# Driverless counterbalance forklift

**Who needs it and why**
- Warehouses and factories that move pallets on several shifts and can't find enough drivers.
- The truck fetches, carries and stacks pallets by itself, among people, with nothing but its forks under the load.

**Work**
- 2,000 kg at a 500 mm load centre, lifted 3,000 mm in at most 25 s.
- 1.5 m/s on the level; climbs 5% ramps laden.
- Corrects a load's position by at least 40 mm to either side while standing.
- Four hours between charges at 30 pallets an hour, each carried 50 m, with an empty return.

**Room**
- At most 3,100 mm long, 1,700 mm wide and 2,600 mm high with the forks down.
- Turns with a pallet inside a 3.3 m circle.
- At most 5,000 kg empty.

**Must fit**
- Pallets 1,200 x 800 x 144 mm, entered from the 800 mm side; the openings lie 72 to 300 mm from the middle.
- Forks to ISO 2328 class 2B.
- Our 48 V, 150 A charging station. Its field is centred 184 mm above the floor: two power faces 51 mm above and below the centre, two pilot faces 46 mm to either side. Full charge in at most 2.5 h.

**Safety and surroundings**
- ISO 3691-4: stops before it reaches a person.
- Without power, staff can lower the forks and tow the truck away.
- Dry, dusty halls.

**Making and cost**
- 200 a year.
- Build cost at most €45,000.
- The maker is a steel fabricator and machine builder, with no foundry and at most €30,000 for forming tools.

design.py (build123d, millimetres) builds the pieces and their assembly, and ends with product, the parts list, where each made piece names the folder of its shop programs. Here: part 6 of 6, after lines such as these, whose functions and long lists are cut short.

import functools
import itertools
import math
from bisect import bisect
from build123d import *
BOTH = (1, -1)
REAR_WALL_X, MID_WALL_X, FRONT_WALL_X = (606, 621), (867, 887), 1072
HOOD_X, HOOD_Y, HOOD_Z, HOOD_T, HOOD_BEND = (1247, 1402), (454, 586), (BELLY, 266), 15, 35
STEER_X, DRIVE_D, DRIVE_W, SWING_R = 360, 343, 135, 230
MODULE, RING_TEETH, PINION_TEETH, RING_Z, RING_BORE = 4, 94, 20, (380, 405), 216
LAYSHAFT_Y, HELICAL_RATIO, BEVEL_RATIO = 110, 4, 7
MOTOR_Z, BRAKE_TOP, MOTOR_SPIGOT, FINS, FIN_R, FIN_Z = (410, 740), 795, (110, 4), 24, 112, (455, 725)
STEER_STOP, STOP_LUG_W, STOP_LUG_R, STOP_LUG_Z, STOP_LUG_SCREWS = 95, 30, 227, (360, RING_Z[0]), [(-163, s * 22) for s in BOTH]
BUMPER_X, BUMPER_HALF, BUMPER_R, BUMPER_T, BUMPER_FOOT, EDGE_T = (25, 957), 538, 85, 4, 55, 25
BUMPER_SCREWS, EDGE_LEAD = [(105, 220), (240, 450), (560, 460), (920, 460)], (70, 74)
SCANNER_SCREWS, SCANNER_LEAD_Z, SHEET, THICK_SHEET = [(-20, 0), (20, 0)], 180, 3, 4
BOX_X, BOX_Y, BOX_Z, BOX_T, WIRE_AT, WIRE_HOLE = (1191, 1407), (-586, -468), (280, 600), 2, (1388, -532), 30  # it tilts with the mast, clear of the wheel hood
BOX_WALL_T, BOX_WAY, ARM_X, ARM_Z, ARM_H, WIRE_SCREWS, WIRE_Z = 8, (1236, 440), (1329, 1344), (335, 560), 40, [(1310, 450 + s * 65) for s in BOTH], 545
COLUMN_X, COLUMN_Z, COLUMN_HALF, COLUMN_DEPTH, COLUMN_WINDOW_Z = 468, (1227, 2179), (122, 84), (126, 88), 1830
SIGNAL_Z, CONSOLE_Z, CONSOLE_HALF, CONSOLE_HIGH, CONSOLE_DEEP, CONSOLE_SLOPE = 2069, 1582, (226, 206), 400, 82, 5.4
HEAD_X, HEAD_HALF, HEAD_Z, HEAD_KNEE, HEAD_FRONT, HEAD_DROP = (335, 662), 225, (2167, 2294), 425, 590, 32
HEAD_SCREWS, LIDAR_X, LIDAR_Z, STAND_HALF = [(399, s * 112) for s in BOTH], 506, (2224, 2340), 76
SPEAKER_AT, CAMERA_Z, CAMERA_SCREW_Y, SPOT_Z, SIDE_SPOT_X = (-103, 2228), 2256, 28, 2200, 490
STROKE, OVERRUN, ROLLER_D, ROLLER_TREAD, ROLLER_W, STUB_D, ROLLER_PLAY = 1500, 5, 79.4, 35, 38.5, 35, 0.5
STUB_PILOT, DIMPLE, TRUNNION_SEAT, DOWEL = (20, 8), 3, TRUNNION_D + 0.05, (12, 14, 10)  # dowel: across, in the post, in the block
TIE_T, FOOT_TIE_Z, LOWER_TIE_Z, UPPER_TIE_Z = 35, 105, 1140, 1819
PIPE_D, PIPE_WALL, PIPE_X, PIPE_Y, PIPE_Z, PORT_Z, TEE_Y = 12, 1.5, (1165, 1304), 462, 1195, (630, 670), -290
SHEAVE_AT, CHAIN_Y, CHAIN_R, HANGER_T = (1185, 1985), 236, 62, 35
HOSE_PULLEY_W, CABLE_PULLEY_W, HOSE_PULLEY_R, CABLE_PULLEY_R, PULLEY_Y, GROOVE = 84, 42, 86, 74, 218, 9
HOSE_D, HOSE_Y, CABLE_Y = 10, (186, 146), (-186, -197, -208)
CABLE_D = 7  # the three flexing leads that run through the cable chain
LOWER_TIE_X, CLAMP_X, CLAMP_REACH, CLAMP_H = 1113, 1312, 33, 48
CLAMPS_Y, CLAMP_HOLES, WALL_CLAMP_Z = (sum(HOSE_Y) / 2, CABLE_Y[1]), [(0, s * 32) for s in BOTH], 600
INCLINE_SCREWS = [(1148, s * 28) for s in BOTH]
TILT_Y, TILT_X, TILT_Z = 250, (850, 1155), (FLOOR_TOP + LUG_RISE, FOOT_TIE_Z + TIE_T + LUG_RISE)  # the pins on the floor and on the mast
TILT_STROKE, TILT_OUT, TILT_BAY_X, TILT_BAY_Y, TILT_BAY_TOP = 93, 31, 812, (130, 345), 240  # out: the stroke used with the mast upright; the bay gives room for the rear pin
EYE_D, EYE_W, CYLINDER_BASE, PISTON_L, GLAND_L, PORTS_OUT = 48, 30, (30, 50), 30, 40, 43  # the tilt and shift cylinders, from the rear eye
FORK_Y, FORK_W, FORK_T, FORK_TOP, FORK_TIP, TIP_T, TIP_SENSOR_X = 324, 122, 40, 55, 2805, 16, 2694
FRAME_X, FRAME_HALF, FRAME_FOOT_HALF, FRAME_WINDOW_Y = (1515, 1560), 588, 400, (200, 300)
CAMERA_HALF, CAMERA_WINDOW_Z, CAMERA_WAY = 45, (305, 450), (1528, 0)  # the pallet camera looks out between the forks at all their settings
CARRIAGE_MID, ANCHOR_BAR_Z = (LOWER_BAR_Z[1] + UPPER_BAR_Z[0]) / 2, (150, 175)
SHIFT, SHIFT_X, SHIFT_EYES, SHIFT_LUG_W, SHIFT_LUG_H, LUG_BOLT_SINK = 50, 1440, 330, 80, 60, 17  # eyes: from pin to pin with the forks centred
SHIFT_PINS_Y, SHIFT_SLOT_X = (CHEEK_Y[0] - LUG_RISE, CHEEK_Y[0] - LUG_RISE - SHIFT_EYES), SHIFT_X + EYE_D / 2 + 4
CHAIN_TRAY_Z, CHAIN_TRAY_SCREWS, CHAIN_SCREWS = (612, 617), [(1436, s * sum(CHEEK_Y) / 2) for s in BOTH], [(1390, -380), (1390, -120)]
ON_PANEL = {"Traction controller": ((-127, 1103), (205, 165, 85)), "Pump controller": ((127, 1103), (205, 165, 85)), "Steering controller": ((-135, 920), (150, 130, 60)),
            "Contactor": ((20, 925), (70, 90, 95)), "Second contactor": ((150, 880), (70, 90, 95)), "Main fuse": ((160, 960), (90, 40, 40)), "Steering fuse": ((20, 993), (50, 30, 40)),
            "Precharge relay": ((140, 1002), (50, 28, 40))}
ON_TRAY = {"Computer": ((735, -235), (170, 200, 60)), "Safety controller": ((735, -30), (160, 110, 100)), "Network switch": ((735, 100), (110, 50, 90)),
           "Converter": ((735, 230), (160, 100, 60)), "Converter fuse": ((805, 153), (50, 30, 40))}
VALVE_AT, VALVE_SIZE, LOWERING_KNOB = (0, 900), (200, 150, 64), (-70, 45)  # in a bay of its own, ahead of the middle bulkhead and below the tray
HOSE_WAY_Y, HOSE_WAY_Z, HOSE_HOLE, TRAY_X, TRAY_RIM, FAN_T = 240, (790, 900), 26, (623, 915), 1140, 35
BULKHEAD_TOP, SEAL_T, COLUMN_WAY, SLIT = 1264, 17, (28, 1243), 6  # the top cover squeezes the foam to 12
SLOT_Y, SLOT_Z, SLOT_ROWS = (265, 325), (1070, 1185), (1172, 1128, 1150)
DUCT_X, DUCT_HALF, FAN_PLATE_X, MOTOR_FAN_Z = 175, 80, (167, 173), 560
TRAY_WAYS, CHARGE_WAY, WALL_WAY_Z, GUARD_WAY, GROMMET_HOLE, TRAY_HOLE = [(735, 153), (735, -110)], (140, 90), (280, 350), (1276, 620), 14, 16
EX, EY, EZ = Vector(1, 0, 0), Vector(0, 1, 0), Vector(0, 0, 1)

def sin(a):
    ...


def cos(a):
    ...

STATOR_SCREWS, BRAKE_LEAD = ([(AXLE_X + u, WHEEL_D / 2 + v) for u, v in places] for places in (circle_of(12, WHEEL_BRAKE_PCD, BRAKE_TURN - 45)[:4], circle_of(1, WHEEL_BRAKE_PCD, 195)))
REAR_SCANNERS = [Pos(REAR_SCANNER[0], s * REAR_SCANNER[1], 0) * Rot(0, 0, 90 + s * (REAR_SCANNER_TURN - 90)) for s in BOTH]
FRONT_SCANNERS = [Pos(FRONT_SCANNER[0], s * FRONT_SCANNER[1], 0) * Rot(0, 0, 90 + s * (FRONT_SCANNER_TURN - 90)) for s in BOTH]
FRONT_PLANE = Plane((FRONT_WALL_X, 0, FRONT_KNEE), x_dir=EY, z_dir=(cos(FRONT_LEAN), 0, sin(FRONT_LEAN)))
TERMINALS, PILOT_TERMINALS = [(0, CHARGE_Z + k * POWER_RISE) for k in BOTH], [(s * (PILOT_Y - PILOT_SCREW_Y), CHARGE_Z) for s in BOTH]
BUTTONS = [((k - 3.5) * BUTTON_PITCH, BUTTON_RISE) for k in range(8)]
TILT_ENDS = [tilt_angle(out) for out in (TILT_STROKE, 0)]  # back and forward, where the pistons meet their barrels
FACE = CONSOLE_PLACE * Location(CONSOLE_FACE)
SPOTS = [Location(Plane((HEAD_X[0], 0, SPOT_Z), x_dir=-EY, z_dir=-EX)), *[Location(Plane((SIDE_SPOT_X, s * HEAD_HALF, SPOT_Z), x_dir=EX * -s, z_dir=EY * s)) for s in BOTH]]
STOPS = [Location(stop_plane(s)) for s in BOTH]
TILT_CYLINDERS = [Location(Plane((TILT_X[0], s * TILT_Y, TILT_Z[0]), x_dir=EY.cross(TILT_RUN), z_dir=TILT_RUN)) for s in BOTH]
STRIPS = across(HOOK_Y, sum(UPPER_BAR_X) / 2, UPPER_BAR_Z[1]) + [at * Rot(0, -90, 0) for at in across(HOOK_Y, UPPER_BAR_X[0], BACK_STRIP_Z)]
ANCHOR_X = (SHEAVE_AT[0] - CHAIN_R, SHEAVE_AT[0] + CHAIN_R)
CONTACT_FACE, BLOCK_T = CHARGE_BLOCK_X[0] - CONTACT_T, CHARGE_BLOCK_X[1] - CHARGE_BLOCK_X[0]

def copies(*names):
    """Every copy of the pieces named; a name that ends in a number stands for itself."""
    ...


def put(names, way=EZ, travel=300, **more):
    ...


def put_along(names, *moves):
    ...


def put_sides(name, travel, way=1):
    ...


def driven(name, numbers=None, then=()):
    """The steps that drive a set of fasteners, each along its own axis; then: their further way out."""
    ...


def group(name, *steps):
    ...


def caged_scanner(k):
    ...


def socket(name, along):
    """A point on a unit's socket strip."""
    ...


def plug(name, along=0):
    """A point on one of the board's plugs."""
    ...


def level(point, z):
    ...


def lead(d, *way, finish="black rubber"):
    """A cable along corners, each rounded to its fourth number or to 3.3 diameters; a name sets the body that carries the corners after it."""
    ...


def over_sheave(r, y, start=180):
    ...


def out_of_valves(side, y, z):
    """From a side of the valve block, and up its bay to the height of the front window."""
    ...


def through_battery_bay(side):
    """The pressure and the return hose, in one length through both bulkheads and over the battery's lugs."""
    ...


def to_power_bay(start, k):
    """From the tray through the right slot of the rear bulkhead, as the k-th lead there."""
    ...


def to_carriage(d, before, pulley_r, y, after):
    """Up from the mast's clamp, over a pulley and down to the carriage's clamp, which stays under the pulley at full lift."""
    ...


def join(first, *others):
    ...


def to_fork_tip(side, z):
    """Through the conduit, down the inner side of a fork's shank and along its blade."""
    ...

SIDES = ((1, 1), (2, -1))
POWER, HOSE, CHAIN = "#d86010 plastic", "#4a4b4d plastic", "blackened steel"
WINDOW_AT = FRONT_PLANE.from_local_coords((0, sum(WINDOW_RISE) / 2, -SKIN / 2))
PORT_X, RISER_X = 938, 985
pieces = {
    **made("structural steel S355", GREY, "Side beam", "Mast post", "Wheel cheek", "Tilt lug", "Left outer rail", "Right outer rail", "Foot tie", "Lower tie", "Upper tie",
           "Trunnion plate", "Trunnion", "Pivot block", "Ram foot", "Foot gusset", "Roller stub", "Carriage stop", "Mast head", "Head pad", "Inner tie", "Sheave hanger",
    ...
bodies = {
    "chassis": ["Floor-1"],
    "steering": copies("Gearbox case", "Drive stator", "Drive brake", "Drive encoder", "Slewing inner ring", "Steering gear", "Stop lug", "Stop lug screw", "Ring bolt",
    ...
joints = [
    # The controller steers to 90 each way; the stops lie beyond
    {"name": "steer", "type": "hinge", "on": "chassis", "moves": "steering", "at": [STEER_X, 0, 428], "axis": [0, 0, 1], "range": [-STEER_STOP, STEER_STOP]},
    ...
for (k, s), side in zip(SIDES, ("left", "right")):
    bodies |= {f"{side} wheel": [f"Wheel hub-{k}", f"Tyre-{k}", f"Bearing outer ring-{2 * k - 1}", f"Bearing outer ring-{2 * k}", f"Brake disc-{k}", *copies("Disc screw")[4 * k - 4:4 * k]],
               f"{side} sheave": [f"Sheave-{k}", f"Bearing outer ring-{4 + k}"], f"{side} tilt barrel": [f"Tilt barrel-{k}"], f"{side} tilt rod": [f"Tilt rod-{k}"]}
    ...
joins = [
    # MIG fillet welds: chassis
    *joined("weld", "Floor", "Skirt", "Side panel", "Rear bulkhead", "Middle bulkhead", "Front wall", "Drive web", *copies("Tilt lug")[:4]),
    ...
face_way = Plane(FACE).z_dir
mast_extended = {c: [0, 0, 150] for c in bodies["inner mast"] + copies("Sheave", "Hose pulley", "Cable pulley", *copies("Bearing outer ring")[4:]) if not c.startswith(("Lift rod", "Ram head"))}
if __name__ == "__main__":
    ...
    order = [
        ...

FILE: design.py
        # Mast
        group("inner mast",
              put("Left inner rail"), put("Inner tie", -EX, 50), put("Right inner rail", -EY, 100), *put_sides("Roller stub", 60), put("Carriage stop", -EX, 50),
              group("mast head", put("Mast head"), put("Sheave hanger", -EZ, 50), put("Head pad", -EZ, 50)), put("@mast head", travel=300),
              put("Mast flag", -EX, 50), put("Roller-3", EY, 60), put("Roller-4", -EY, 60),
              *[step for k, s, pulley, axle in ((1, 1, "Hose pulley", "Long sheave axle"), (2, -1, "Cable pulley", "Short sheave axle")) for step in (
                  group(f"sheave {k}", put(f"Sheave-{k}"), put([f"Bearing outer ring-{4 + k}", f"Bearing inner ring-{4 + k}"], EY * s, 50)),
                  group(f"sheave axle {k}", put(axle), put(pulley, EY * s, 160), put(f"@sheave {k}", EY * s, 70), put(f"Bearing spacer-{2 + k}", EY * s, 40)), put(f"@sheave axle {k}", EY * -s, 60),
                  put(f"Axle washer-{k + 2}", EY * s, 20), *driven("Axle bolt", [k + 2]))],
              put("Pulley stay", -EY, 100), *driven("Stay bolt"), *driven("Stay screw")),
        group("carriage", put("Anchor bar"), *put_sides("Carriage cheek", 60), put("Barrel lug", -EY, 80), put(["Carriage bar", "Lower bar"], EX, 50),
              *[put([f"Roller stub-{k + n}" for n in (2, 4)], EY * s, 50) for k, s in SIDES], put(copies("Grease nipple")[2:4], -EX, 20),
              *[put(f"Wear strip-{k + 1}", Plane(at).z_dir, 20) for k, at in enumerate(STRIPS)], *driven("Strip screw"),
              *[put([f"Roller-{k + n}" for n in (4, 6)], EY * s, 50) for k, s in SIDES],
              put("Slide pad", EX, 30), *driven("Pad screw"), *driven("Carriage anchor nut", (1, 2)), put("Carriage anchor", travel=80), *driven("Carriage anchor nut", (3, 4)),
              put(["Hose clamp-2", "Cable clamp-2"], travel=30), *driven("Clamp screw", range(5, 9)),
              group("fork frame", put("Fork frame"), put("Shift hook", -EX, 50), put(copies("Grease nipple")[4:6], -EX, 20), put(copies("Grease nipple")[6:], travel=20),
                    put("Pallet camera", -EX, 60), *driven("Pallet camera screw")),
              put("@fork frame", -EY, 1050), put("Lower hook", -EX, 60), *driven("Lower hook bolt"), put("Shift lug", -EX, 120), *driven("Lug bolt"),
              put(["Shift barrel", "Shift rod"], -EX, 200), put("Pin shim", travel=20), put_along(["Shift pin"], EZ * 65, EX * -200), put(copies("Pin washer")[4:], -EZ, 20), *driven("Pin screw", (5, 6)),
              put("Chain tray", travel=120), *driven("Chain tray screw"), put(["Cable chain", "Chain end"], travel=100), *driven("Cable chain screw"),
              put("Chain driver", travel=250), *driven("Driver screw"), *driven("Chain end screw")),
        group("mast", put("Left outer rail"), put("Foot tie", -EX, 50), put("Right outer rail", -EY, 100), put(["Lower tie", "Upper tie"], -EX, 50), put(["Left gusset", "Right gusset"], travel=100),
              put(copies("Tilt lug")[4:], travel=60), *put_sides("Trunnion plate", 50), *put_sides("Trunnion", 90, -1), *put_sides("Ram foot", 50), *put_sides("Pin boss", 40),
              put(copies("Foot gusset")[:2], EY, 70), put(copies("Foot gusset")[2:], -EY, 70), put("Box arm", -EY, 50),
              put(["Strap block-1", "Strap block-2"], EY, 50), put(["Strap block-3", "Strap block-4"], -EY, 50),
              *driven("Mast anchor nut", (1, 2)), put("Mast anchor", travel=230), *[put(f"Mast anchor nut-{k}", -EZ, 150) for k in (3, 4)],
              put("@inner mast", travel=2200), put(["Roller-1", "Roller-2"], travel=120), put("Roller spacer", travel=120),
              *[put(f"Roller pin-{k}", EY * s, 80, aside=mast_extended) for k, s in SIDES], *driven("Set screw"),
              *[step for k, s in SIDES for step in (group(f"ram {k}", put([f"Lift barrel-{k}", f"Lift rod-{k}"]), put(f"Bleed elbow-{k}", -EX, 20)), put(f"@ram {k}", EY * s, 150, aside=mast_extended))],
              *driven("Ram foot screw"), *driven("Ram head screw"), *put_sides("Ram strap", 60), *driven("Strap screw"),
              put("Pipe clamp", travel=30), group("lift line", put("Pipe tee"), put("Lift pipe", EY, 40), put("Short lift pipe", -EY, 40)), put_along(["@lift line"], EZ * 30, EX * -350),
              put("Pipe cap", travel=30), *driven("Pipe clamp screw"), put("Inclinometer", -EZ, 50), *driven("Inclinometer screw"),
              put(["Hose clamp-1", "Cable clamp-1"], -EX, 30), *driven("Clamp screw", range(1, 5)),
              put("@carriage", -EZ, 800), *put_sides("Thrust washer", 60),
              *[step for k, s in SIDES for step in (group(f"pivot {k}", put(f"Pivot block-{k}"), put(f"Pivot bush-{k}", EY * -s, 50), put(f"Grease nipple-{k}", travel=20)), put(f"@pivot {k}", EY * s, 80))]),
        put_along(["@mast"], EZ * (DOWEL[2] + 1), EX * 600),
        *[step for k, s in SIDES for step in (*driven("Pivot bolt", (2 * k - 1, 2 * k), [EZ * 170, EY * s * 300]), put_along([f"Tilt pin-{k + 2}"], EY * -s * 80, EX * -55, EZ * -250),
                                              put_along([f"Pin washer-{k + 2}"], EY * s * 10, EX * -55, EZ * -250), *driven("Pin screw", [k + 2], [EX * -55, EZ * -250]))],
        *[step for k, s in SIDES for step in (
            group(f"fork {k}", put(f"Fork-{k}"), put(f"Tip sensor-{k}", -EZ, 50), *driven("Tip screw", range(4 * k - 3, 4 * k + 1)), put_along([f"Sensor conduit-{k}"], EX * -15, EY * -s * 50),
                  put(copies("Conduit clip")[3 * k - 3:3 * k], EY * -s, 30), *driven("Clip screw", range(3 * k - 2, 3 * k + 1))), put(f"@fork {k}", EY * s, 400))],
        put("Conduit bush", travel=40), put("Fork latch", travel=60), group("backrest", put("Backrest hoop"), put("Backrest rail", EX, 80), put("Backrest bar", EX, 80)), put("@backrest", EX, 200), *driven("Backrest bolt"),
        group("box wall", put("Box wall"), put(["Pillar-1", "Pillar-2"], -EY, 50), put("Box grommet", -EY, 20)), put("@box wall", -EY, 150), *driven("Box wall screw"),
        put("Height encoder", -EY, 150), *driven("Height encoder screw"), group("encoder box", put("Box cover"), put("Box top", travel=30)), put("@encoder box", -EY, 150), *driven("Box screw"),
        # Guards, bumper and charging plate
        *[step for (k, s), hand in zip(SIDES, ("Left", "Right")) for step in (
            group(f"guard {k}", put(f"Guard plate-{k}"), put(f"Guard top-{k}", EY * s, 50), put(f"Guard post-{k}", -EZ, 50), put(f"{hand} guard wall", -EZ, 200), put(f"Guard sole-{k}", -EZ, 50), put(f"Grommet-{k + 2}", travel=20),
                  put_along([f"Long spacer-{2 * k - 1}", f"Long spacer-{2 * k}"], EZ * -90, EY * s * 200), caged_scanner(k + 2), put_along([f"@scanner {k + 2}"], EZ * -5, EX * 28, EY * s * -200),
                  *driven("Front scanner screw", (2 * k - 1, 2 * k))), put(f"@guard {k}", EY * s, 100), *driven("Guard screw", range(3 * k - 2, 3 * k + 1), [Vector(30, s * 150, 0)]))],
        put("Charge plate", -EX, 50), *driven("Charge plate screw"),
        group("charging contacts", put("Charge block"), put(["Terminal sleeve", *copies("Block sleeve")[2:]], -EX, 30), put(["Power contact", "Pilot contact"], -EX, 30), *driven("Contact screw"), *driven("Pilot screw"), *driven("Terminal screw"),
              *[step for name in ("Pilot nut", "Terminal nut") for pair in ((1, 2), (3, 4)) for step in driven(name, pair)]),
        put("@charging contacts", -EX, 60), put(copies("Block sleeve")[:2], -EX, 30), put(copies("Cover washer")[4:6], -EX, 20), *driven("Charge block screw"),
        group("bumper", put("Bumper plate"), put("Bumper band", -EZ, 50), put("Scanner bracket", travel=50), put(["Left hood", "Right hood"], travel=50), put("Safety edge", -EX, 300),
              *[put(f"Grommet-{k}", Plane(at).y_dir, 120) for k, at in zip((1, 2), REAR_SCANNERS)],
              *[put([f"Short spacer-{2 * k - 1}", f"Short spacer-{2 * k}"], Plane(at).y_dir, 120) for k, at in zip((1, 2), REAR_SCANNERS)],
              *[step for k, at in zip((1, 2), REAR_SCANNERS) for step in (caged_scanner(k), put(f"@scanner {k}", Plane(at).y_dir, 120))], *driven("Rear scanner screw")),
        put("@bumper", -EZ, 200), *driven("Bumper screw"),
        # Column, head and console
        group("column", put("Column"), put(["Signal nut", "Column nut"], EX, 20), put("Column foot", -EZ, 50), put("Column front", EX, 50), put("Head floor", travel=50),
              group("lidar stand", put("Lidar stand"), put("Lidar nut", -EZ, 50)), put("@lidar stand", travel=50), put(["Pillar-3", "Pillar-4"], travel=50),
              put("Grommet-5", EY, 20), put("Grommet-6", -EY, 20), put("Head band", -EX, 350), put("Head front", EX, 100), put(["Camera", "Camera glass"], -EX, 50), *driven("Camera screw"),
              *[put([f"Spot lamp-{k + 1}", f"Spot lens-{k + 1}"], Plane(at).z_dir, 50) for k, at in enumerate(SPOTS)], *driven("Lamp screw"),
              put("Speaker", travel=130), *driven("Speaker screw"), put(["Lidar", "Lidar head"], travel=100), *driven("Lidar screw"), put("Head lid", travel=200), *driven("Lid screw"),
              put(["Signal lamp", "Signal lens"], -EX, 50), *driven("Signal screw")),
        put("@column", travel=100), *driven("Column screw"), group("console back", put("Console back"), *driven("Console nut")), put("@console back", -EX, 50), *driven("Console back screw"),
        group("console", put("Console"), put(["Screen", "Screen glass"], face_way, 60), *driven("Screen screw"),
              put(["Selector", "Pause button", "Start button", "Reset button", "Blanking plug", "Key switch"], face_way, 50), put(copies("Panel nut")[2:], -face_way, 40)),
        put("@console", -EX, 120), *driven("Console screw"),
        # Covers
        group("rear shell", put("Rear shell"), put("Rear panel", (-cos(30), 0, sin(30)), 60), put("Shell tongue", -EZ, 40)),
        put_along(["@rear shell"], EZ * 16, EX * -450), *[put(copies(name)[:2], -EX, 30) for name in ("Cover sleeve", "Cover washer")], *driven("Shell screw"),
        group("top cover", put("Top cover"), put("Stop button", Plane(STOPS[0]).z_dir, 60), put(copies("Panel nut")[:2], -Plane(STOPS[0]).z_dir, 50)),
        put_along(["@top cover"], EZ * 90, EX * 150), put("Top latch", travel=40), *[put(copies(name)[2:4], FRONT_PLANE.z_dir, 20) for name in ("Cover sleeve", "Cover washer")], *driven("Cover screw"),
    ]

    # 48 V, 330 A working and 470 A for seconds, 70 mm2: battery - 400 A fuse - contactor - second contactor; the precharge relay bridges the second one until the controllers' capacitors are full
    # From there in 50 mm2: traction controller (150 A, 280 A peak) and pump controller (160 A at relief), each with three motor leads of 35 mm2; minus runs back beside it
    # 48 V, 25 A, 10 mm2: second contactor - 40 A fuse - steering controller - its motor. 48 V, 150 A, 35 mm2: charging contacts - battery, released by its BMS on the pilot contacts
    # 48 V, 14 A: battery - 20 A fuse - converter, which the key switch turns on. 24 V, 25 A: converter - computer, safety controller, network switch and board
    # Each sensor takes its 24 V from the unit that reads it. Lugs and plugs are not drawn, and plus, minus and signal cores share one cable wherever they run together
    # CAN to the computer: the three controllers, the battery's BMS, the inclinometer, the pressure transmitter and the position sensor of the side shift
    # Safety controller in, each on two channels: stop buttons, scanners, safety edge, drive encoder, steering angle and height encoder; also the reset button and both contactors' mirror contacts
    # Safety controller out: safe torque off of all three controllers, both contactor coils, the precharge relay, the drive brake, both load wheel brakes, and the valves' leads
    # It switches the scanners' fields by speed, direction and steering angle, and holds the truck to 0.3 m/s with the forks above 500; it passes the height to the computer
    # The computer stops lowering when the height stands still while the pressure falls, which is a slack chain
    # It weighs each load by that pressure in the first 100 of lift; above 1,750 kg it only lowers, or above 2,200 kg if the order states a load centre within 500. The rated load takes 128 bar, and the lift relief opens at 145, which is 2,350 kg
    # A wheel brake: 1.2 kN of springs x 4 faces x 0.32 x 66 mm = 100 N m. Laden and forks first, at a grip of 0.6, the drive wheel brakes with 3.5 kN and the load wheels with 1.7 kN, 8.3% of the weight
    # From 1.5 m/s that is 1.4 m, and 2.4 m down the 5% grade; with 0.15 s of reaction and a margin, the stop field reaches 3 m beyond the load, which is 4.4 m from the front scanners
    # Without power: the knob behind the right door lowers the forks, two M6 screws release each of the three brakes, and the towing eye lies behind the rear shell
    # Board, 24 V 7 A, on RS-485 from the computer: five solenoids (lift, lower, the two of the 4/3 valve, selector), three fans, spot lamps, signal lamp and speaker. Network switch: lidar, both cameras, screen, safety controller. Computer: other buttons, fork-tip sensors
    # Oil, 18 l/min, main relief at 180 bar: tank - gear pump - the block's pressure gallery. Lift: lift valve - lift relief - check valve - lift pipe, and back through either lowering valve to the block's tank gallery
    # Tilt and side shift: pressure gallery - closed-centre 4/3 valve - selector - cylinder, and back through the 4/3 valve to the tank gallery, with the lift valve shut. Tank gallery - return filter - tank
    # Air comes in through the drive's opening in the floor. The motor fan blows 40 l/s of it through the duct and up the traction motor's 0.47 m2 of skin and fins, which shed 300 W at 45 K
    # The two fans in the sealed rear bulkhead draw it on, past pump motor and controllers, and blow it through their filters, over the tray and out of the front window
    traction, pump, steering, contactor, second, fuse, steering_fuse, precharge, computer, safety, switch, converter, converter_fuse = (functools.partial(socket, name) for name in (*ON_PANEL, *ON_TRAY))
    window, gallery, head = WINDOW_AT, 1190, SPOT_Z
    tilt_port = (TILT_CYLINDERS[0] * Pos(6 - PORTS_OUT, 0, CYLINDER_BASE[1] + TILT_STROKE + PISTON_L + 15)).position
    cables = [
        lead(16, (720, 160, 790), (465, 195, 790), (465, 190, 960), fuse(-30), finish=POWER), lead(16, fuse(25), (430, 135, 960), (430, 30, 925), contactor(-10), finish=POWER),
        lead(16, contactor(16), (436, 4, 925), (436, 130, 880), second(20), finish=POWER),
        lead(14, second(-20), (400, 170, 880), (420, -65, 1103), traction(-62), finish=POWER), lead(14, second(-4), (415, 154, 880), (420, 65, 1103), pump(62), finish=POWER),
        lead(14, (720, -25, 790), (478, -25, 790), (450, -90, 1103), traction(-37)), lead(14, (720, 120, 790), (462, 105, 790), (450, 90, 1103), pump(37)),
        lead(7, second(7), (462, 143, 880), (462, 31, 993), steering_fuse(-11), finish=POWER), lead(7, steering_fuse(11), (470, 9, 993), (470, -95, 920), steering(-40), finish=POWER),
        lead(4, second(13), (476, 137, 880), (476, 126, 1002), precharge(14), finish=POWER), lead(4, precharge(-14), (476, 154, 1002), (476, 162, 880), second(-12), finish=POWER),
        lead(7, (720, -45, 775), (490, -80, 775), (490, -110, 920), steering(-25)),
        *[lead(12, traction(14 * k), (430, -127 - 14 * k, 1103), (STEER_X - 14 * k, 14, 1103), "steering", (STEER_X - 14 * k, 14, 940), (STEER_X - 14 * k, 102, 850), (STEER_X - 14 * k, 102, 730), finish=POWER)
          for k in (-1, 0, 1)],
        *[lead(12, pump(14 * k), (400 + 14 * k, 127 - 14 * k, 1103), (400 + 14 * k, 284, 1090 + 14 * k), (470, 284, 1090 + 14 * k), finish=POWER) for k in (-1, 0, 1)],
        lead(7, traction(30), (440, -157, 1103), (STEER_X + 16, -6, 1060), "steering", (STEER_X + 16, -6, BRAKE_TOP + 36)),
        lead(10, steering(25), (480, -160, 920), (480, -160, 850), (515, -160, 825), (515, -160, 785), finish=POWER),
        *[lead(12, (CONTACT_FACE + 40, *at), (132, s * 84, at[1]), (132, s * 84, 520), (160, s * 84, 770), (250, s * 145, 800), (440, s * 140, 800), (660, s * 110, 800), (720, 55 + s * 65, 800), finish=POWER)
          for s, at in zip(BOTH, TERMINALS)],
        *[lead(4, (CONTACT_FACE + 30, *at), (100, *at), (128, s * 98, 230), (128, s * 98, 520), (156, s * 100, 780), (245, s * 158, 812), (660, s * 125, 812), (720, 55 + s * 45, 804))
          for s, at in zip(BOTH, PILOT_TERMINALS)],
        lead(8, (*TRAY_WAYS[0], 810), (*TRAY_WAYS[0], 1140), level(converter_fuse(-10), 1140), converter_fuse(-10)),
        lead(6, (735, -45, 810), (735, -45, 860), (*TRAY_WAYS[1], 940), (*TRAY_WAYS[1], 1150), level(computer(-2), 1150), computer(-2)),
        lead(8, converter_fuse(10), level(converter_fuse(10), 1165), level(converter(0), 1165), converter(0)),
        *[lead(6, converter(u), level(converter(u), gallery), level(end, gallery), end) for u, end in ((-45, computer(-50)), (-30, safety(-54)), (-15, switch(-32)), (45, plug("supply")))],
        lead(6, computer(50), level(computer(50), 1175), level(switch(32), 1175), switch(32)), lead(6, computer(35), level(computer(35), 1165), level(plug("bus"), 1165), plug("bus")),
        lead(6, safety(12), level(safety(12), 1180), level(switch(24), 1180), switch(24)),
        *[lead(5, *to_power_bay(start, k), level(end - EX * 35, SLOT_ROWS[0] if end.Z > 1050 else 1030), end - EX * 35, end) for k, (start, end) in enumerate((
            (computer(-35), traction(60)), (safety(-24), contactor(-22)), (safety(-27), second(0)), (safety(-30), precharge(0)), (safety(-33), traction(42)), (safety(-39), pump(-50)), (safety(-42), steering(10))))],
        lead(5, *to_power_bay(safety(-45), 7), (470, -205, 1060), (470, -205, 860), (532, -172, 830), (532, -172, 785)),
        lead(5, *to_power_bay(safety(-51), 8), (STEER_X, -16, 1060), "steering", (STEER_X, -16, 900), (STEER_X, -45, 860), (STEER_X + 20, -55, BRAKE_TOP)),
        lead(5, *to_power_bay(safety(-12), 9), (STEER_X - 16, -6, 1060), "steering", (STEER_X - 16, -6, BRAKE_TOP + 36)),
        lead(5, traction(-50), (470, -77, 1103), (470, 77, 1103), pump(50)), lead(5, traction(52), (475, -179, 1103), (465, -179, 920), steering(44)),
        lead(9, plug("valves"), level(plug("valves"), 1200), level(safety(42), 1200), safety(42)), lead(9, safety(0), level(safety(0), 1215), (972, -38, 1170), (972, -38, VALVE_AT[1] + 17)),
        lead(5, (PORT_X, -70, VALVE_AT[1] + VALVE_SIZE[1] / 2), (PORT_X, -70, 1175), level(computer(57), 1175), computer(57)),
        *[lead(4, plug("lamps", 15 + 2 * s), level(plug("lamps", 15 + 2 * s), 1195), (700, s * 348, 1178), (REAR_WALL_X[1] + FAN_T, s * 348, 1178)) for s in BOTH],
        lead(4, plug("lamps", 19), level(plug("lamps", 19), 1200), (680, 290, SLOT_ROWS[0]), (450, 290, SLOT_ROWS[0]), (335, 220, 1140), (250, 205, 920), (195, 50, 860), (150, 50, 670), (150, 50, MOTOR_FAN_Z + 60)),
        *[lead(5, at * Pos(0, 0, -42), at * Pos(0, 0, -125), (560, s * 302, SLOT_ROWS[2]), (680, s * 302, SLOT_ROWS[2]), level(safety(s * 6), 1200), safety(s * 6)) for s, at in zip(BOTH, STOPS)],

        # Up the column
        *[lead(d, start, level(start, 1200), (660, y, COLUMN_WAY[1]), (x, y, COLUMN_WAY[1]), *way) for d, start, x, y, way in (
            (7, switch(-20), LIDAR_X, 0, [(LIDAR_X, 0, LIDAR_Z[0])]),
            (7, switch(-8), 520, 10, [(520, 10, head), (420, 10, head), (380, 0, CAMERA_Z), (HEAD_X[0], 0, CAMERA_Z)]),
            (5, plug("lamps", 10), 520, -10, [(520, -10, head), (420, -10, head), (370, 0, head), (HEAD_X[0], 0, head)]),
            *[(5, plug("lamps", 2.5 + 2.5 * s), SIDE_SPOT_X, s * 12, [(SIDE_SPOT_X, s * 12, head), (SIDE_SPOT_X, s * HEAD_HALF, head)]) for s in BOTH],
            (4, plug("lamps", -15), 505, -20, [(505, -20, head), (432, -20, head), (415, -92, SPEAKER_AT[1]), (386, -92, SPEAKER_AT[1])]),
            (4, plug("lamps", -6), 492, 0, [(492, 0, SIGNAL_Z), (COLUMN_X, 0, SIGNAL_Z)]),
            (7, switch(4), 510, -12, [(510, -12, CONSOLE_Z + 12), (424, -12, CONSOLE_Z + 12)]),
            *[(4, reader, 500, 18 - 5 * k, [(500, 18 - 5 * k, CONSOLE_Z - 14), (448, 18 - 5 * k, CONSOLE_Z - 14), (445, -BUTTONS[k][0], 1470),
                                                                                 FACE * Pos(*BUTTONS[k], -66), FACE * Pos(*BUTTONS[k], -36)])
              for k, reader in {0: computer(10), 1: computer(15), 2: computer(27), 3: safety(24), 7: converter(25)}.items()])],
        # Scanners, safety edge and mast sensors
        *[lead(6, at * Pos(0, -30, SCANNER_LEAD_Z), at * Pos(0, -88, SCANNER_LEAD_Z), (112, s * 280, 180), (140, s * 104, 260), (140, s * 104, 520), (165, s * 112, 780), (235, s * 235, 900), (330, s * 245, 1140),
               (450, s * 280, SLOT_ROWS[2]), (680, s * 280, SLOT_ROWS[2]), level(safety(s * 18), 1205), safety(s * 18)) for s, at in zip(BOTH, REAR_SCANNERS)],
        lead(4, (BUMPER_X[0], *EDGE_LEAD), (152, *EDGE_LEAD), (140, 72, 160), (140, 72, 520), (168, 70, 790), (240, 225, 900), (330, 235, 1130), (450, 272, SLOT_ROWS[1]), (680, 272, SLOT_ROWS[1]), level(safety(30), 1205), safety(30)),
        *[lead(6, at * Pos(0, -30, 175), at * Pos(0, -55, 175), (GUARD_WAY[0], s * GUARD_WAY[1], 175), (GUARD_WAY[0], s * GUARD_WAY[1], 275), (1238, s * 585, 252), (1232, s * 466, 250), (1120, s * 466, 250),
               (1055, s * 462, 345), (1055, s * 455, 965), (1012, s * 440, 1100), (985, s * 440, 1150), (830, s * 425, 1195), level(safety(s * 36), 1215), safety(s * 36)) for s, at in zip(BOTH, FRONT_SCANNERS)],
        lead(5, "outer mast", (1280, -515, BOX_WAY[1]), (BOX_WAY[0], -515, BOX_WAY[1]), (BOX_WAY[0], -392, BOX_WAY[1]), (1219, -392, 490), (1219, -360, 540), (1219, -360, 1115), (1150, -322, 1115),
             "chassis", (1075, -322, window.Z), (985, -322, window.Z), (940, -322, 1170), level(safety(54), 1205), safety(54)),
        *[lead(4, (x, s * (HOOD_Y[0] + HOOD_T), z), (x, s * 438, z), (1212, s * 451, z), (1212, s * 451, 238), (1200, s * 460, 258), (1120, s * 460, 260), (1055, s * 454, 335), (1055, s * 447, 965),
               (1012, s * 430, 1100), (985, s * 430, 1150), (830, s * 415, 1205), level(safety(s * 48), 1215), safety(s * 48)) for s in BOTH for x, z in BRAKE_LEAD],
        lead(5, "outer mast", (INCLINE_SCREWS[0][0], 0, LOWER_TIE_Z - 24), (INCLINE_SCREWS[0][0], 0, window.Z - 25), "chassis", (1080, 0, window.Z), (990, 0, window.Z), (940, 0, 1170), level(computer(5), 1190), computer(5)),
        lead(1, "outer mast", (*WIRE_AT, WIRE_Z), "carriage", (*WIRE_AT, CHAIN_TRAY_Z[1]), finish="stainless steel"),
        lead(22, (320, -268, 830), (320, -190, 830), (210, -110, 830), (210, 110, 830), (300, 368, 790), (460, 368, 790), finish=HOSE),
        lead(17, (490, 324, 790), (490, HOSE_WAY_Y, 790), *through_battery_bay(1), finish=HOSE),
        lead(16, (400, -368, 1075), (400, -368, 1160), (440, -HOSE_WAY_Y, 1160), (440, -HOSE_WAY_Y, 790), *through_battery_bay(-1), finish=HOSE),
        lead(17, (PORT_X, -VALVE_SIZE[0] / 2, 850), (PORT_X, TEE_Y, 850), (965, TEE_Y, 1096), (1045, TEE_Y, window.Z + 5), "outer mast", (1084, TEE_Y, PIPE_Z), (PIPE_X[0] - 42, TEE_Y, PIPE_Z), finish=HOSE),
        *[lead(10, *out_of_valves(s, y, 945 - 12 * s * k), (FRONT_WALL_X + CLAMP_REACH, y, window.Z),
               f"{side} tilt barrel", (FRONT_WALL_X + CLAMP_REACH, y, tilt_port.Z + 8), (tilt_port.X, y, tilt_port.Z), finish=HOSE)
          for s, side in ((1, "left"), (-1, "right")) for k in BOTH for y in [s * TILT_Y + k * 6]],
        # Over the hose pulley to the side shift: two hoses, and between them the cable of its position sensor
        *[to_carriage(HOSE_D, before, HOSE_PULLEY_R, y, [(CLAMP_X + 45, y, 262), (CLAMP_X + 45, y - 70, CARRIAGE_MID), (SHIFT_X - PORTS_OUT, y - 70, CARRIAGE_MID)])
          for y, before in ((HOSE_Y[0], out_of_valves(1, HOSE_Y[0], 840)), (HOSE_Y[1], out_of_valves(1, HOSE_Y[1], 865)),
                            (CLAMPS_Y[0], [computer(20), level(computer(20), 1200), (935, CLAMPS_Y[0], 1170), (RISER_X, CLAMPS_Y[0], window.Z)]))],
        # Over the cable pulley, through the cable chain, to the fork tips and the pallet camera
        *[to_carriage(CABLE_D, [start, level(start, 1195), (935, y, 1170), (985, y, window.Z)], CABLE_PULLEY_R, y,
                      [(CLAMP_X + 45, y, 330), (1335, y, 480), (1335, y, z), (1335, -17, z), (1408.5, -17, z), (1408.5, -499.5, z, 41.5), (1495.5, -499.5, z, 41.5), "forks", *way(z)])
          for y, z, (start, way) in zip(CABLE_Y, [CHAIN_TRAY_Z[1] + 18 + k * 10.6 for k in (-1, 0, 1)], (
              (computer(-20), lambda z: to_fork_tip(-1, z)), (switch(16), lambda z: [(1495.5, -100, z), (CAMERA_WAY[0], -55, z), (*CAMERA_WAY, z), (*CAMERA_WAY, CARRIAGE_MID + 22)]),
              (computer(-8), lambda z: to_fork_tip(1, z))))],
        # Two leaf chains BL544, each from its mast anchor over the sheave to the carriage; a chain is drawn as two round strands
        *[join(lead(13.6, "outer mast", (ANCHOR_X[0], y, 1935), (ANCHOR_X[0], y, 1950), finish=CHAIN), over_sheave(CHAIN_R, y), lead(13.6, "carriage", (ANCHOR_X[1], y, 260), (ANCHOR_X[1], y, 230)))
          for s in BOTH for k in BOTH for y in [s * CHAIN_Y + k * 6.8]],
    ]

    product = {
        "name": "Autonomous counterbalance forklift",
        "yearly": 200,
        "pieces": pieces,
        "bodies": bodies,
        "joins": joins,
        "joints": joints,
        "loops": [*[{"between": [f"{side} tilt rod", "outer mast"], "at": [TILT_X[1], s * TILT_Y, TILT_Z[1]], "axis": [0, 1, 0]} for side, s in (("left", 1), ("right", -1))],
                  {"between": ["shift rod", "forks"], "at": [SHIFT_X, SHIFT_PINS_Y[1], CARRIAGE_MID], "axis": [0, 0, 1]}],
        "couples": [
            {"follows": "steering pinion", "drive": "steer", "ratio": -RING_TEETH / PINION_TEETH, "between": ["Steering pinion-1", "Steering gear-1"]},
            {"follows": "layshaft", "drive": "drive", "ratio": BEVEL_RATIO, "between": ["Layshaft-1", "Output hub-1"], "unit": True},
            {"follows": "drive rotor", "drive": "layshaft", "ratio": -HELICAL_RATIO, "between": ["Input pinion-1", "Layshaft-1"], "unit": True},
            # The cable is the two leaf chains; they pass over the rising sheaves, so the forks move twice the stroke
            {"follows": "carriage", "drive": "lift", "ratio": 1, "cable": True},
        ],
        "stops": [*[{"joint": "lift", "at": at, "between": ["Lift rod-1", "Lift barrel-1"]} for at in (0, STROKE)],
                  *[{"joint": "tilt", "at": at, "between": ["Tilt rod-1", "Tilt barrel-1"]} for at in TILT_ENDS],
                  *[{"joint": "side shift", "at": s * SHIFT, "between": ["Shift rod-1", "Shift barrel-1"]} for s in BOTH],
                  *[{"joint": "steer", "at": -s * STEER_STOP, "between": ["Stop lug-1", f"Steering stop-{k}"]} for k, s in SIDES],
                  {"joint": "carriage", "at": STROKE + OVERRUN, "between": ["Anchor bar-1", "Carriage stop-1"]}],
        "drives": [
            {"joint": "drive", "by": ["Drive stator-1", "Drive rotor-1"], "rated": 725, "peak": 1200, "speed": 501, "brake": True},  # 28 N m x 28 x 0.93; 1.5 m/s; 5% laden takes 695
            {"joint": "steer", "by": ["Steering motor-1", "Steering shaft-1"], "rated": 640, "peak": 1150, "speed": 60},  # 3.2 N m x 50 x 4.7 x 0.85
            # Lift and tilt have a left and a right cylinder, and the ratings are those of the pair; a cylinder's brake is the valve that holds its oil
            {"joint": "lift", "by": ["Lift barrel-1", "Lift rod-1"], "rated": 55000, "peak": 56900, "speed": 75, "brake": True},  # two bores of 50 at 140 bar, and at the lift relief's 145; 18 l/min
            {"joint": "tilt", "by": ["Tilt barrel-1", "Tilt rod-1"], "rated": 40000, "peak": 45000, "speed": 2, "brake": True},  # two rod sides at 160 and 180 bar, 860 from the trunnions
            {"joint": "side shift", "by": ["Shift barrel-1", "Shift rod-1"], "rated": 23500, "peak": 26500, "speed": 40, "brake": True},  # the rod side at 160 and 180 bar
        ],
        "tools": [{"on": "Fork frame-1", "at": [FRAME_X[1] + FORK_T + 500, 0, FORK_TOP], "payload_kg": 2000}],
        "rolls": {"along": [1, 0, 0], "wheels": [["drive", "Drive wheel-1"], ["left wheel", "Tyre-1"], ["right wheel", "Tyre-2"]], "driven_by": "drive"},
        "cables": cables,
        "order": order,
        "show": [
            {"move": {"steer": 60}, "seconds": 0.6}, {"move": {"steer": 0}, "seconds": 0.5}, {"move": {"drive": 240}, "seconds": 1.2},
            {"move": {"lift": 100, "tilt": -4}, "seconds": 0.6}, {"move": {"lift": STROKE}, "seconds": 1.8}, {"move": {"tilt": 0, "side shift": SHIFT}, "seconds": 0.7},
            {"move": {"side shift": 0, "lift": 0}, "seconds": 1.4}, {"move": {"drive": 0}, "seconds": 1},
        ],
        "spec": {"grams": 4400000, "size": [None, None, LIDAR_Z[1]], "volts": 48,
                 "flows": [{"of": "oil", "bar": 180, "in": [PIPE_X[0] - 40, TEE_Y, PIPE_Z], "out": [PIPE_X[1], s * PIPE_Y, PORT_Z[1] - 12], "bore": 5} for s in BOTH],
                 "loads": [{"on": f"Fork-{k}", "newtons": 9810, "way": [0, 0, -1], "at": [FRAME_X[1] + FORK_T + 500, s * FORK_Y, FORK_TOP]} for k, s in SIDES]},
    }
